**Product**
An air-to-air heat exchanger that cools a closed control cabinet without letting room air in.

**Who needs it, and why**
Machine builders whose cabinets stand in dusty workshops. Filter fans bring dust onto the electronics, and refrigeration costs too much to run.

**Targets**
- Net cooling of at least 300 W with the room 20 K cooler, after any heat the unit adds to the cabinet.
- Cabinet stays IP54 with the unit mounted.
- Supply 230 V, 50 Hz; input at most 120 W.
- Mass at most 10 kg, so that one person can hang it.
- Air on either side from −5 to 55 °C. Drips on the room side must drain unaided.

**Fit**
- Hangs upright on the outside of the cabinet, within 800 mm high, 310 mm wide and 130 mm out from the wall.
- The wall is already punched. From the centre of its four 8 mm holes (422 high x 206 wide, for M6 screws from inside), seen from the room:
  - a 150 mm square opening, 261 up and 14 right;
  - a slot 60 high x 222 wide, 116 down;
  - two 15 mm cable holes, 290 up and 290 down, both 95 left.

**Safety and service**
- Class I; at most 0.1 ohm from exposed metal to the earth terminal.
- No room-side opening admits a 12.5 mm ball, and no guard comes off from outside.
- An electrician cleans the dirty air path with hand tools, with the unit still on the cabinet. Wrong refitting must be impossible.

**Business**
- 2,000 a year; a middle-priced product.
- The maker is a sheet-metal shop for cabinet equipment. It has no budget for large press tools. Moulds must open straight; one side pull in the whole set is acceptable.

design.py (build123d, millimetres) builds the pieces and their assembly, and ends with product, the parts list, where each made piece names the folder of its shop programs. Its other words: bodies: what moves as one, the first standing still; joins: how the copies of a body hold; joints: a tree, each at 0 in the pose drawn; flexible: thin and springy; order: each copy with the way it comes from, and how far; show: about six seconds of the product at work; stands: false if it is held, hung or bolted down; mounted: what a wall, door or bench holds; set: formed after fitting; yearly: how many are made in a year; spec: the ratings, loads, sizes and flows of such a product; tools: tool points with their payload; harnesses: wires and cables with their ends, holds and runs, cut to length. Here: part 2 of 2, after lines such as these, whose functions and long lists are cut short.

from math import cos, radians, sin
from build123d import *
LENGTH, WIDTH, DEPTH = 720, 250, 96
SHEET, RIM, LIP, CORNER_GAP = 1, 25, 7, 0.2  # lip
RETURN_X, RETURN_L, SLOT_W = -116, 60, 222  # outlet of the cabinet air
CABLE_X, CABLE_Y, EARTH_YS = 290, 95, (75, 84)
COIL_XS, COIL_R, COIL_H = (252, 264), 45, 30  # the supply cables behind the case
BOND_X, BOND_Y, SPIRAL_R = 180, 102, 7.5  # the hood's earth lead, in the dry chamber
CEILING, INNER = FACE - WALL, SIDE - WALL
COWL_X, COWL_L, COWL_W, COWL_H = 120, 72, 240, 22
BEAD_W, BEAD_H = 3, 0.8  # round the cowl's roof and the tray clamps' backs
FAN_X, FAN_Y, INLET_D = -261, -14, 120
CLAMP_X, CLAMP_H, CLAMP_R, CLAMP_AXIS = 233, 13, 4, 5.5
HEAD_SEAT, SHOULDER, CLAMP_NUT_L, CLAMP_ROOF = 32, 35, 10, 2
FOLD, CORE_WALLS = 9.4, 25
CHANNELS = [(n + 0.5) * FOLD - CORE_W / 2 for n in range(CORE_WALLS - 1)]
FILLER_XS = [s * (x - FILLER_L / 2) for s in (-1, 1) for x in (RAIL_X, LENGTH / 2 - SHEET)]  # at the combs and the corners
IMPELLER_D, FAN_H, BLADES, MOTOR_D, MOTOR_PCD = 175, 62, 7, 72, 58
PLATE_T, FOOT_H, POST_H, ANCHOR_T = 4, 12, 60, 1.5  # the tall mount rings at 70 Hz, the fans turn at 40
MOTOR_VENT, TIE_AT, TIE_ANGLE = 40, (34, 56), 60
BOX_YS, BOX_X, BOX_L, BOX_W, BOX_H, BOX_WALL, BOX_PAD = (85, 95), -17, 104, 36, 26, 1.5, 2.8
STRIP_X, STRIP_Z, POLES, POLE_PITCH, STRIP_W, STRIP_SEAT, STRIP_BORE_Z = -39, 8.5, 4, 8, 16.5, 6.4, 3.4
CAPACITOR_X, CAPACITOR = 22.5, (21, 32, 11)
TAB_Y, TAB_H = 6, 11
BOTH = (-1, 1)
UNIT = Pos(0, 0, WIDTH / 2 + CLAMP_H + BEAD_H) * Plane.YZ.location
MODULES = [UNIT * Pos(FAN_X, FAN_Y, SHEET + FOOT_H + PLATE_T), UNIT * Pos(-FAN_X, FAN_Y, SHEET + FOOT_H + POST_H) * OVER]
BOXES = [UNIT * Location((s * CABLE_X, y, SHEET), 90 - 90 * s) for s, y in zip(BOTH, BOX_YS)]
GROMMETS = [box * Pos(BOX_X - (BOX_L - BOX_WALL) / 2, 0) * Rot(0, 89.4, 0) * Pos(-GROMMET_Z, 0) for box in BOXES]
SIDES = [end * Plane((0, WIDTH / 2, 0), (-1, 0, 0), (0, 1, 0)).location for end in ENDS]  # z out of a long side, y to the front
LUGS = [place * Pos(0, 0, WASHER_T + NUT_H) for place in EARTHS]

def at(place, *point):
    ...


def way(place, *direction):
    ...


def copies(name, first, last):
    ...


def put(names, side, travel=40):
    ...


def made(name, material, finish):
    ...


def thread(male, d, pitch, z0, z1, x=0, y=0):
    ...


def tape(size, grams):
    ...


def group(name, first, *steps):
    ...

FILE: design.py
def fan_bay(n, rear, *posts):
    """Anchors, terminal box and fan of one chamber."""
    def each(name, count):
        return copies(name, count * (n - 1) + 1, count * n)

    return [group(f"strip {n}", f"Anchor strip-{n}", put(each("Anchor standoff", 3)[:2], BACK)), {"put": [f"@strip {n}"], "path": [[0, 0, 5], [40, 0, 0]]},
            group(f"anchor {n}", f"Anchor plate-{n}", put(each("Anchor standoff", 3)[2], BACK)), {"put": [f"@anchor {n}"], "path": [[0, 0, -7], [40, 0, 0]]},
            put(each("Anchor rivet", 4), BACK),
            group(f"box {n}", f"Terminal box-{n}", put(f"Grommet-{n}", way(BOXES[n - 1], -1, 0, 0)),
                  put([f"Capacitor-{n}", f"Terminal strip-{n}"], FRONT), put(each("Strip screw", 2), FRONT)),
            put(f"@box {n}", FRONT), put(f"Box washer-{n}", FRONT), put(f"Box nut-{n}", FRONT),
            put(f"Cable bush-{n}", BACK), put(f"Lug washer-{n}", FRONT), put(f"Lug nut-{n}", FRONT), *posts,
            group(f"fan {n}", f"Fan plate-{n}", put([f"Fan motor-{n}", f"Fan impeller-{n}"], way(MODULES[n - 1], 0, 0, 1)),
                  put(each("Motor washer", 4), rear), put(each("Motor screw", 4), rear)),
            put(f"@fan {n}", FRONT, 100), put(each("Plate washer", 4), FRONT, 100), put(each("Plate screw", 4), FRONT, 100),
            put(f"Box lid-{n}", FRONT, 100) if n == 2 else {"put": ["Box lid-1"], "path": [[3, 0, 0], [0, 0, 9], [100, 0, 0]]},
            put(each("Lid screw", 2), FRONT, 100)]


def in_box(n, x, y, z):
    """Here y runs the same way in both boxes."""
    return at(BOXES[n - 1], x, BOTH[n - 1] * y, z)


def terminals(n, side, *poles):
    """Poles of a terminal strip: 1 earth, 2 live, 3 neutral, 4 auxiliary winding."""
    def mouth(pole):
        return in_box(n, STRIP_X + side * STRIP_W / 2, (pole - 2.5) * POLE_PITCH, STRIP_Z + STRIP_BORE_Z)

    return {"on": f"Terminal strip-{n}", "by": "ferrule", "at": mouth(sum(poles) / len(poles)), "out": way(BOXES[n - 1], side, 0, 0),
            "pins": {str(pole): mouth(pole) for pole in poles}}


def lug(on, place, *out):
    return {"on": on, "by": "ring M4", "at": at(place, 0, 0, 0), "out": list(out), "row": way(place, 0, 0, 1)}


def motor_leads(n):
    """Sleeved, and tied to the plate; the cabinet fan's also to a post, on their way past the impeller."""
    place, fitted = MODULES[n - 1], f"Plate screw-{4 * n}"
    outlet = place * Rot(0, 0, TIE_ANGLE)
    holds = {"tie": {"tie": f"Fan plate-{n}", "at": at(place, *TIE_AT, 2.8), "along": way(outlet, 1, 0, 0)},
             "grommet": {"by": f"Grommet-{n}", "at": at(GROMMETS[n - 1], 0, 0, 0), "along": way(GROMMETS[n - 1], 0, 0, 1), "after": fitted}}
    route = [62, at(place, 52, 88, 4)]
    if n == 2:
        holds["post"] = {"tie": "Fan post-4", "at": at(place, 57, 88.8, 26), "along": BACK, "after": fitted}
        route = [60, at(place, 47, 82, 6), "post", 47]
    return {"name": f"Motor {n}", "after": f"Motor screw-{4 * n}",
            "ends": {"motor": {"on": f"Fan motor-{n}", "by": "lead", "at": at(outlet, MOTOR_D / 2, 0, 4), "out": way(outlet, 1, 0, 0), "row": way(outlet, 0, 1, 0), "pitch": 2},
                     "strip": {**terminals(n, -1, 1, 2, 3, 4), "after": fitted}},
            "holds": holds,
            "runs": [["motor", 31, "tie"], {"via": ["tie", *route, "grommet"], "cover": "sleeve"}, ["grommet", 18, "strip"]],
            "wires": [[net, f"motor.{k + 1}", f"strip.{k + 1}", f"0.5 mm2 {colour}", FAN_AMPS if k else 0]  # blue is common to both windings
                      for k, (net, colour) in enumerate((("PE", "green-yellow"), ("L", "black"), ("N", "blue"), (f"Z{n}", "brown")))]}


def supply_cable(n):
    """Each fan has its own cable, coiled behind the case as it is delivered."""
    s, inward = BOTH[n - 1], way(BOXES[n - 1], -1, 0, 0)
    centre = UNIT * Pos(s * COIL_XS[n - 1], CABLE_Y - COIL_R)
    coil = [at(centre, -s * (COIL_R - a / 100) * sin(radians(a)), (COIL_R - a / 100) * cos(radians(a)), a / 70 - COIL_H) for a in range(0, 1101, 25)]
    tail = centre * Pos(-s * 52, -8, -14)
    down = way(UNIT, -s, -1.2, 0)
    return {"name": f"Supply {n}", "after": f"Cable bush-{n}",  # the bush is shut round the cable and snapped in with it
            "ends": {"strip": terminals(n, 1, 2, 3), "link": terminals(n, 1, 1),
                     "earth": lug(f"Earth screw-{n}", LUGS[n - 1], *inward),
                     "inner": {"by": "strip", "at": at(UNIT, s * CABLE_X, CABLE_Y, SHEET + 10), "along": FRONT},
                     "outer": {"by": "strip", "at": at(tail, 0, 0, 0), "along": down},
                     **{core: {"by": "open", "at": at(tail, -s * x, y, -14), "out": TOP}
                        for core, x, y in (("e", 22, -62), ("l", 46, -50), ("n", 38, -58))}},
            "holds": {"bush": {"by": f"Cable bush-{n}", "at": at(UNIT, s * CABLE_X, CABLE_Y, SHEET), "along": FRONT},
                      "marker": {"at": list(tail.position - 16 * Vector(down)), "along": down}},
            "runs": [{"via": ["bush", 0, *coil, "marker"], "dressed": True},
                     {"via": ["marker", 16, "outer"], "cover": "white shrink"}, *[["outer", 78, core] for core in "eln"],
                     ["bush", 10, "inner", 35, "strip"], ["inner", 56, in_box(n, -12, -8, 20), in_box(n, -18, -8, 12), "earth"], ["earth", 17, "link"]],
            "cables": [{"kind": "3x0.75 cable", "d": 5.7, "from": "outer", "to": "inner",
                        "cores": [["PE", "1", "1", "green-yellow", 0], ["L", "2", "2", "black", FAN_AMPS], ["N", "3", "3", "black", FAN_AMPS]]}],
            "wires": [["PE", "e.1", "outer.1", EARTH_WIRE], ["PE", "inner.1", "earth.1", EARTH_WIRE], ["PE", "earth.1", "link.1", EARTH_WIRE],
                      *[[net, a, b, "0.75 mm2 black", FAN_AMPS] for net, a, b in (
                          ("L", "l.1", "outer.2"), ("N", "n.1", "outer.3"), ("L", "inner.2", "strip.2"), ("N", "inner.3", "strip.3"))]]}


def capacitor_leads(n):
    """The capacitor feeds the auxiliary winding from live, whose clamp it shares."""
    s = BOTH[n - 1]
    return {"name": f"Capacitor {n}", "after": f"Cable bush-{n}",
            "ends": {"case": {"on": f"Capacitor-{n}", "by": "lead", "at": in_box(n, CAPACITOR_X - 6, 7 * s + 5, BOX_WALL + CAPACITOR[2]),
                              "out": FRONT, "row": TOP, "pitch": 3},
                     "strip": terminals(n, 1, 2, 4)},
            "runs": [["case", 51, in_box(n, 0, 5 * s + 5, 20), "strip"]],
            "wires": [["L", "case.1", "strip.2", "0.5 mm2 black", 0.12], [f"Z{n}", "case.2", "strip.4", "0.5 mm2 black", 0.12]]}


def hood_earth():
    """A retractile lead: it lets the hood go 300 off and swing aside, and draws itself back clear of fan and seals."""
    axis = UNIT * Pos(BOND_X + 20, BOND_Y - SPIRAL_R, CEILING - 7)
    spiral = [at(axis, SPIRAL_R * sin(radians(a)), SPIRAL_R * cos(radians(a)), -a / 85) for a in range(3120, 0, -40)]
    return {"name": "Hood earth", "after": "Cowl screw-4",
            "ends": {"tray": {"on": "Earth tab-1", "by": "spade 6.3", "at": at(LUGS[2], 0, TAB_Y, TAB_H), "out": FRONT, "after": "Lug nut-4"},
                     "hood": lug("Hood earth stud-1", LUGS[3], *RIGHT)},
            "runs": [{"via": ["tray", 0, *spiral, "hood"], "dressed": True}],
            "wires": [["PE", "tray.1", "hood.1", EARTH_WIRE + " flex, retractile"]]}


FAN_AMPS, EARTH_WIRE = 0.23, "0.75 mm2 green-yellow"
PACKS, ROOM_PACKS = (copies(name, 1, len(CHANNELS) // 2) for name in ("Fin pack", "Room fin pack"))
BOTH_COMBS = ("Comb-1", "Top comb-1")
WELDED_ON = ["Tray earth stud-1", *copies("Box stud", 1, 2), *copies("Weld bush", 1, 2)]
FRONT, BACK, TOP, BOTTOM, LEFT, RIGHT = [1, 0, 0], [-1, 0, 0], [0, 0, 1], [0, 0, -1], [0, -1, 0], [0, 1, 0]
BLACK, FOAM = "#2b2b2a plastic", "black foam"
FAN = "radial fan 175, backward curved, external rotor, IP44 motor, 230 V 50 W, 2400 rpm, 400 m3/h, with thermal cut-out"
STUD = {"bought": "weld stud M4 x 12, ISO 13918 PT, steel 4.8, copper plated", "material": "mild steel S235",
        "finish": "copper plated steel", "grams": 1, "threads": [thread(True, 4, 0.7, 2, 12)]}

product = {
    "name": "Air-to-air cabinet heat exchanger",
    "yearly": 2000,
    "pieces": {
        **made("Tray", "steel DC01", "#2e2f31 paint"),
        **made("Stop rail", "steel DC01", "#2e2f31 paint"),
        **made("Hood", "aluminium 6063-T6", "black anodised aluminium"),
        **made("End cap", "ABS V0", BLACK),
        **made("Cowl", "ABS V0", BLACK),
        **made("Guard", "ABS V0", BLACK),
        **made("Inlet ring", "ABS V0", BLACK),
        **made("Comb", "ABS V0", BLACK),
        **made("Top comb", "ABS V0", BLACK),
        **made("Terminal box", "ABS V0", BLACK),
        **made("Box lid", "ABS V0", BLACK),
        **made("Tray clamp", "PA6-GF30", BLACK),
        **made("Hood clamp", "PA6-GF30", BLACK),
        **made("Core", "aluminium 3003-H14", "aluminium"),
        **made("Fin pack", "aluminium 3003-H14", "aluminium"),
        **made("Room fin pack", "aluminium 3003-H14", "aluminium"),
        **made("Side plate", "aluminium 5052-H32", "aluminium"),
        **made("Core mat", "foam", FOAM),
        **made("Rim filler", "foam", FOAM),
        **made("Fan plate", "aluminium 5052-H32", "aluminium"),
        **made("Anchor strip", "galvanised steel DX51D", "zinc steel"),
        **made("Anchor plate", "galvanised steel DX51D", "zinc steel"),
        "Comb seal": tape("8 x 5 with slip film, 630 long", 3),
        "Hood gasket": tape("6 x 5, 1890 long", 7),
        "Wall seal": tape("10 x 3, 1830 long", 7),
        "Fan motor": {"bought": FAN, "material": "die-cast aluminium", "finish": "black paint", "grams": 520,
                      "threads": [thread(False, 4, 0.7, 0, 8, p.position.X, p.position.Y) for p in PolarLocations(MOTOR_PCD / 2, 4, 45)]},
        "Fan impeller": {"bought": FAN, "material": "steel hub with pa6 blades", "finish": "dark grey plastic", "grams": 430},
        "Capacitor": {"bought": "film run capacitor 1.5 uF 450 V, 32 x 21 x 11, with leads", "material": "abs filled with film and resin", "finish": "black plastic", "grams": 12},
        "Terminal strip": {"bought": "terminal strip, 4 poles, 2.5 mm2, 450 V, 24 A", "material": "pa6", "finish": "white plastic", "grams": 10},
        "Clamp screw": {"bought": "shoulder screw 6 x 35, M5, 12.9", "material": "alloy steel 12.9", "finish": "blackened steel", "grams": 11.5,
                        "threads": [thread(True, 5, 0.8, -SHOULDER - 2.4, -SHOULDER - 9.5)]},
        "Clamp nut": {"bought": "hexagon spacer nut M5 x 10, 8 across flats, tapped through", "material": "zinc steel", "finish": "zinc steel", "grams": 3,
                      "threads": [thread(False, 5, 0.8, 0, CLAMP_NUT_L)]},
        "Motor screw": {"bought": "ISO7045 M4x12"},
        "Lock screw": {"bought": "ISO7045 M4x12"},
        "Plate screw": {"bought": "ISO7045 M5x12"},
        "Lock standoff": {"bought": "STANDOFF M4x20"},
        "Anchor standoff": {"bought": "STANDOFF M5x12"},
        "Fan post": {"bought": "male-female hexagon standoff M5 x 60 + 8, 8 across flats, steel", "material": "zinc steel", "finish": "zinc steel", "grams": 25,
                     "threads": [thread(True, 5, 0.8, -1.2, -8), thread(False, 5, 0.8, POST_H, POST_H - 10)]},
        "Weld bush": {**STUD, "bought": "tapped weld stud M5, 8 x 12, steel 4.8, copper plated", "grams": 3, "threads": [thread(False, 5, 0.8, FOOT_H, 2)]},
        "Earth screw": {"bought": "extra low head screw M4 x 12, head 7.5 x 1.2", "material": "zinc steel", "finish": "zinc steel", "grams": 1.4,
                        "threads": [thread(True, 4, 0.7, 0, -12)]},  # lower than the mounting nuts' heads
        "Box stud": {**STUD, "bought": "weld stud M4 x 10, ISO 13918 PT, steel 4.8, copper plated", "threads": [thread(True, 4, 0.7, 2, 10)]},
        "Box washer": {"bought": "ISO7089 M4"},
        "Box nut": {"bought": "ISO10511 M4"},
        "Earth nut": {"bought": "ISO4032 M4"},
        "Lug nut": {"bought": "ISO4032 M4"},
        "Strip screw": {"bought": "TAPPING 2.2x13"},
        **{f"{name} screw": {"bought": "TAPPING 2.9x9.5"} for name in ("Guard", "Cowl", "Tray", "Hood", "Lid")},
        **{f"{name} washer": {"bought": "spring lock washer M4, DIN 127 B, 4.1 x 7.6 x 0.9", "material": "zinc steel", "finish": "zinc steel", "grams": 0.2}
           for name in ("Motor", "Earth", "Lug")},
        "Plate washer": {"bought": "spring lock washer M5, DIN 127 B, 5.1 x 9.2 x 1.2", "material": "zinc steel", "finish": "zinc steel", "grams": 0.4},
        "Anchor rivet": {"bought": "sealed blind rivet 3.2 x 6, dome, steel, grip 1.5 to 3", "material": "zinc steel", "finish": "zinc steel", "grams": 0.8, "set": True},
        "Rivet nut": {"bought": "blind rivet nut M6, closed end, flat head, sheet 0.5-3, steel", "material": "zinc steel", "finish": "zinc steel", "grams": 6,
                      "threads": [thread(False, 6, 1, -7.5, -17)]},
        "Grommet": {"bought": "rubber grommet for an 8 mm hole, bore 4.5, 1.5 mm panel", "material": "rubber", "finish": "black rubber", "grams": 0.5, "flexible": True},
        "Earth tab": {"bought": "blade tab 6.3 x 0.8 for M4, bent 90 degrees", "material": "tinned brass", "finish": "tin", "grams": 0.8},
        "Contact spring": {"bought": "contact spring, spring steel strip 8 x 0.8, 65 long, bent to drawing, zinc plated", "material": "zinc steel", "finish": "zinc steel", "grams": 3},
        "Tray earth stud": STUD,
        "Hood earth stud": {**STUD, "bought": "weld stud M4 x 12, ISO 13918 PT, AlMg3", "material": "aluminium 5052-H32", "finish": "aluminium", "grams": 0.4},
        "Cable bush": {"bought": "snap-in strain relief bush for 5.7 mm cable", "material": "pa6", "finish": "black plastic", "grams": 1.2},
        "Hole plug": {"bought": "hole plug 10 mm, flat head 13, panel 0.8 to 3.2", "material": "pa66", "finish": "white plastic", "grams": 0.5},
        "Rating plate": {"bought": "self-adhesive polyester label 170 x 16", "material": "PET", "finish": "white plastic", "grams": 0.7},
    },
    "bodies": {"case": ["Tray-1"], "room impeller": ["Fan impeller-1"], "cabinet impeller": ["Fan impeller-2"]},
    "joints": [{"name": f"{side} fan", "type": "hinge", "on": "case", "moves": f"{side} impeller", "at": at(place, 0, 0, 24), "axis": way(place, 0, 0, 1)}
               for side, place in zip(("room", "cabinet"), MODULES)],
    "joins": [
        *[[name, "Tray-1", "weld"] for name in copies("Stop rail", 1, 2)],  # spot welds
        *[[name, "Tray-1", "weld"] for name in WELDED_ON], ["Hood earth stud-1", "Hood-1", "weld"],  # capacitor discharge
        *[[f"Anchor rivet-{k + 1}", f"Anchor {'plate' if k % 4 < 2 else 'strip'}-{k // 4 + 1}", "stake"] for k in range(8)],
        *[[f"Anchor standoff-{k + 1}", f"Anchor {'strip' if k % 3 < 2 else 'plate'}-{k // 3 + 1}", "press"] for k in range(6)],
        *[[f"Lock standoff-{n}", f"Stop rail-{n}", "press"] for n in (1, 2)],
        *[[f"Grommet-{n}", f"Terminal box-{n}", "snap"] for n in (1, 2)],
        *[[f"Capacitor-{n}", f"Terminal box-{n}", "glue"] for n in (1, 2)],  # bedded in sealant between three walls
        *[[name, "Tray-1", "crimp"] for name in copies("Rivet nut", 1, 4)],
        *[[name, "Tray-1", "snap"] for name in copies("Hole plug", 1, 4) + copies("Cable bush", 1, 2)],  # also bedded in sealant
        *[[name, "Hood-1", "glue"] for name in copies("End cap", 1, 2)],  # elastic sealant
        *[[name, "Core-1", "glue"] for name in PACKS + ROOM_PACKS],  # epoxy rolled onto the crests; the folds are spread, filled and pressed shut
        *[[name, "Core-1", "glue"] for name in (*BOTH_COMBS, *copies("Side plate", 1, 2))],  # elastic sealant
        *[[name, plate, "glue"] for name in BOTH_COMBS for plate in copies("Side plate", 1, 2)],
        *[[name, "Tray-1", "glue"] for name in copies("Rim filler", 1, 8)],  # sealant on back, rim and lip
        ["Terminal box-1", "Tray-1", "glue"],  # sealant under its floor, against drips; its lead entry and lid are sealed too
        *[[f"Comb seal-{n}", name, "glue"] for n, name in enumerate(BOTH_COMBS, 1)],  # self-adhesive, like those that follow
        *[[name, "Core-1", "glue"] for name in copies("Core mat", 1, 2)],
        *[[name, "Tray-1", "glue"] for name in ("Hood gasket-1", "Wall seal-1", "Rating plate-1")],
    ],
    "order": [
        {"put": ["Tray-1"]},
        *[step for n in (1, 2) for step in (group(f"rail {n}", f"Stop rail-{n}", put(f"Lock standoff-{n}", BACK)), put(f"@rail {n}", FRONT))],
        put(WELDED_ON, FRONT),  # then powder coated
        put(copies("Rivet nut", 1, 4) + copies("Earth screw", 1, 2), BACK),
        put("Contact spring-1", FRONT),
        put(copies("Earth washer", 1, 3), FRONT), put(copies("Earth nut", 1, 3), FRONT), put("Earth tab-1", FRONT),
        *[step for n, out, within in ((1, TOP, BOTTOM), (2, TOP, BOTTOM), (3, BOTTOM, TOP), (4, BOTTOM, TOP)) for step in (
            group(f"clamp {n}", f"Tray clamp-{n}", put(f"Clamp nut-{n}", within)), put(f"@clamp {n}", out))],
        put(copies("Tray screw", 1, 4), BOTTOM), put(copies("Tray screw", 5, 8), TOP),
        *[{"put": [f"Rim filler-{4 * k + n + 1}"], "path": [[12 * c for c in way(side, -x, 0, -abs(x))], [40, 0, 0]]}
          for k, side in enumerate(SIDES) for n, x in enumerate(FILLER_XS)],
        put("Guard-2", BACK), put("Inlet ring-2", FRONT), put(copies("Guard screw", 5, 8), FRONT),
        put("Wall seal-1", BACK), put(copies("Hole plug", 1, 4), TOP), put("Lug washer-3", FRONT), put("Lug nut-3", FRONT),
        *fan_bay(1, BACK), *fan_bay(2, FRONT, put(copies("Fan post", 1, 4), FRONT, 100)),
        put("Hood gasket-1", FRONT, 100),
        group("cassette", "Core-1", put(ROOM_PACKS, FRONT, 80), put(PACKS, BACK, 80), put("Side plate-1", TOP), put("Side plate-2", BOTTOM),
              put("Core mat-1", BACK), put("Core mat-2", FRONT), put("Comb-1", LEFT), put("Top comb-1", RIGHT), put("Comb seal-1", LEFT), put("Comb seal-2", RIGHT)),
        put("@cassette", FRONT, 100), put(copies("Lock screw", 1, 2), FRONT, 100),
        group(
            "hood", "Hood-1", put("Hood earth stud-1", BACK, 80),  # then anodised, but masked at the stud and where the contact spring rubs
            put("Earth washer-4", BACK, 80), put("Earth nut-4", BACK, 80),
            put("End cap-1", LEFT), put("End cap-2", RIGHT),
            put(copies("Hood clamp", 1, 2), TOP), put(copies("Hood screw", 1, 4), BOTTOM),
            put(copies("Hood clamp", 3, 4), BOTTOM), put(copies("Hood screw", 5, 8), TOP),
            put(["Guard-1", "Cowl-1"], FRONT), put("Inlet ring-1", BACK, 80),
            put(copies("Guard screw", 1, 4) + copies("Cowl screw", 1, 4), BACK, 80),
            put("Lug washer-4", BACK, 80), put("Lug nut-4", BACK, 80)),
        put("@hood", FRONT, 100), put(copies("Clamp screw", 1, 4), FRONT, 90),
        put("Rating plate-1", RIGHT),
    ],
    "harnesses": [*[wiring(n) for wiring in (motor_leads, supply_cable, capacitor_leads) for n in (1, 2)], hood_earth()],
    "show": [{"move": {"room fan": 2160, "cabinet fan": 2160}, "seconds": 6, "steady": True}],
    "stands": False,  # in service it hangs upright, front guard at the bottom
    "mounted": copies("Rivet nut", 1, 4),
    "spec": {
        "size": [LENGTH, None, WIDTH + 2 * (CLAMP_H + BEAD_H)], "grams": 8440,
        "volts": 230, "amps": 0.45, "hz": 50, "watts": 100, "watts_lost": 100, "ka": 1.5, "bil_kv": 2.5,  # behind a 2 A slow fuse in the cabinet
        "cooling": "AF", "ip": "IP54", "celsius": [-5, 55], "rpm": 2400,  # IP54 is the cabinet circuit on its wall seal; the room circuit is IP20, and drains
        "mates": [[name, "M6"] for name in copies("Rivet nut", 1, 4)],
        "swap": {"pull": FRONT, "grip": "Side plate-1", "release": "four clamp screws, the earth plug and two lock screws", "live": False, "tools": True},
        "flows": [{"of": "air", "bar": 0.002, "in": at(UNIT, FAN_X, FAN_Y, CEILING), "out": at(UNIT, COWL_X + COWL_L / 2 - 6, 0, DEPTH + 8), "bore": 3.5},
                  {"of": "air", "bar": 0.002, "in": at(UNIT, -FAN_X, FAN_Y, SHEET), "out": at(UNIT, RETURN_X, -FOLD / 2, 3), "bore": 1.5}],
    },
}
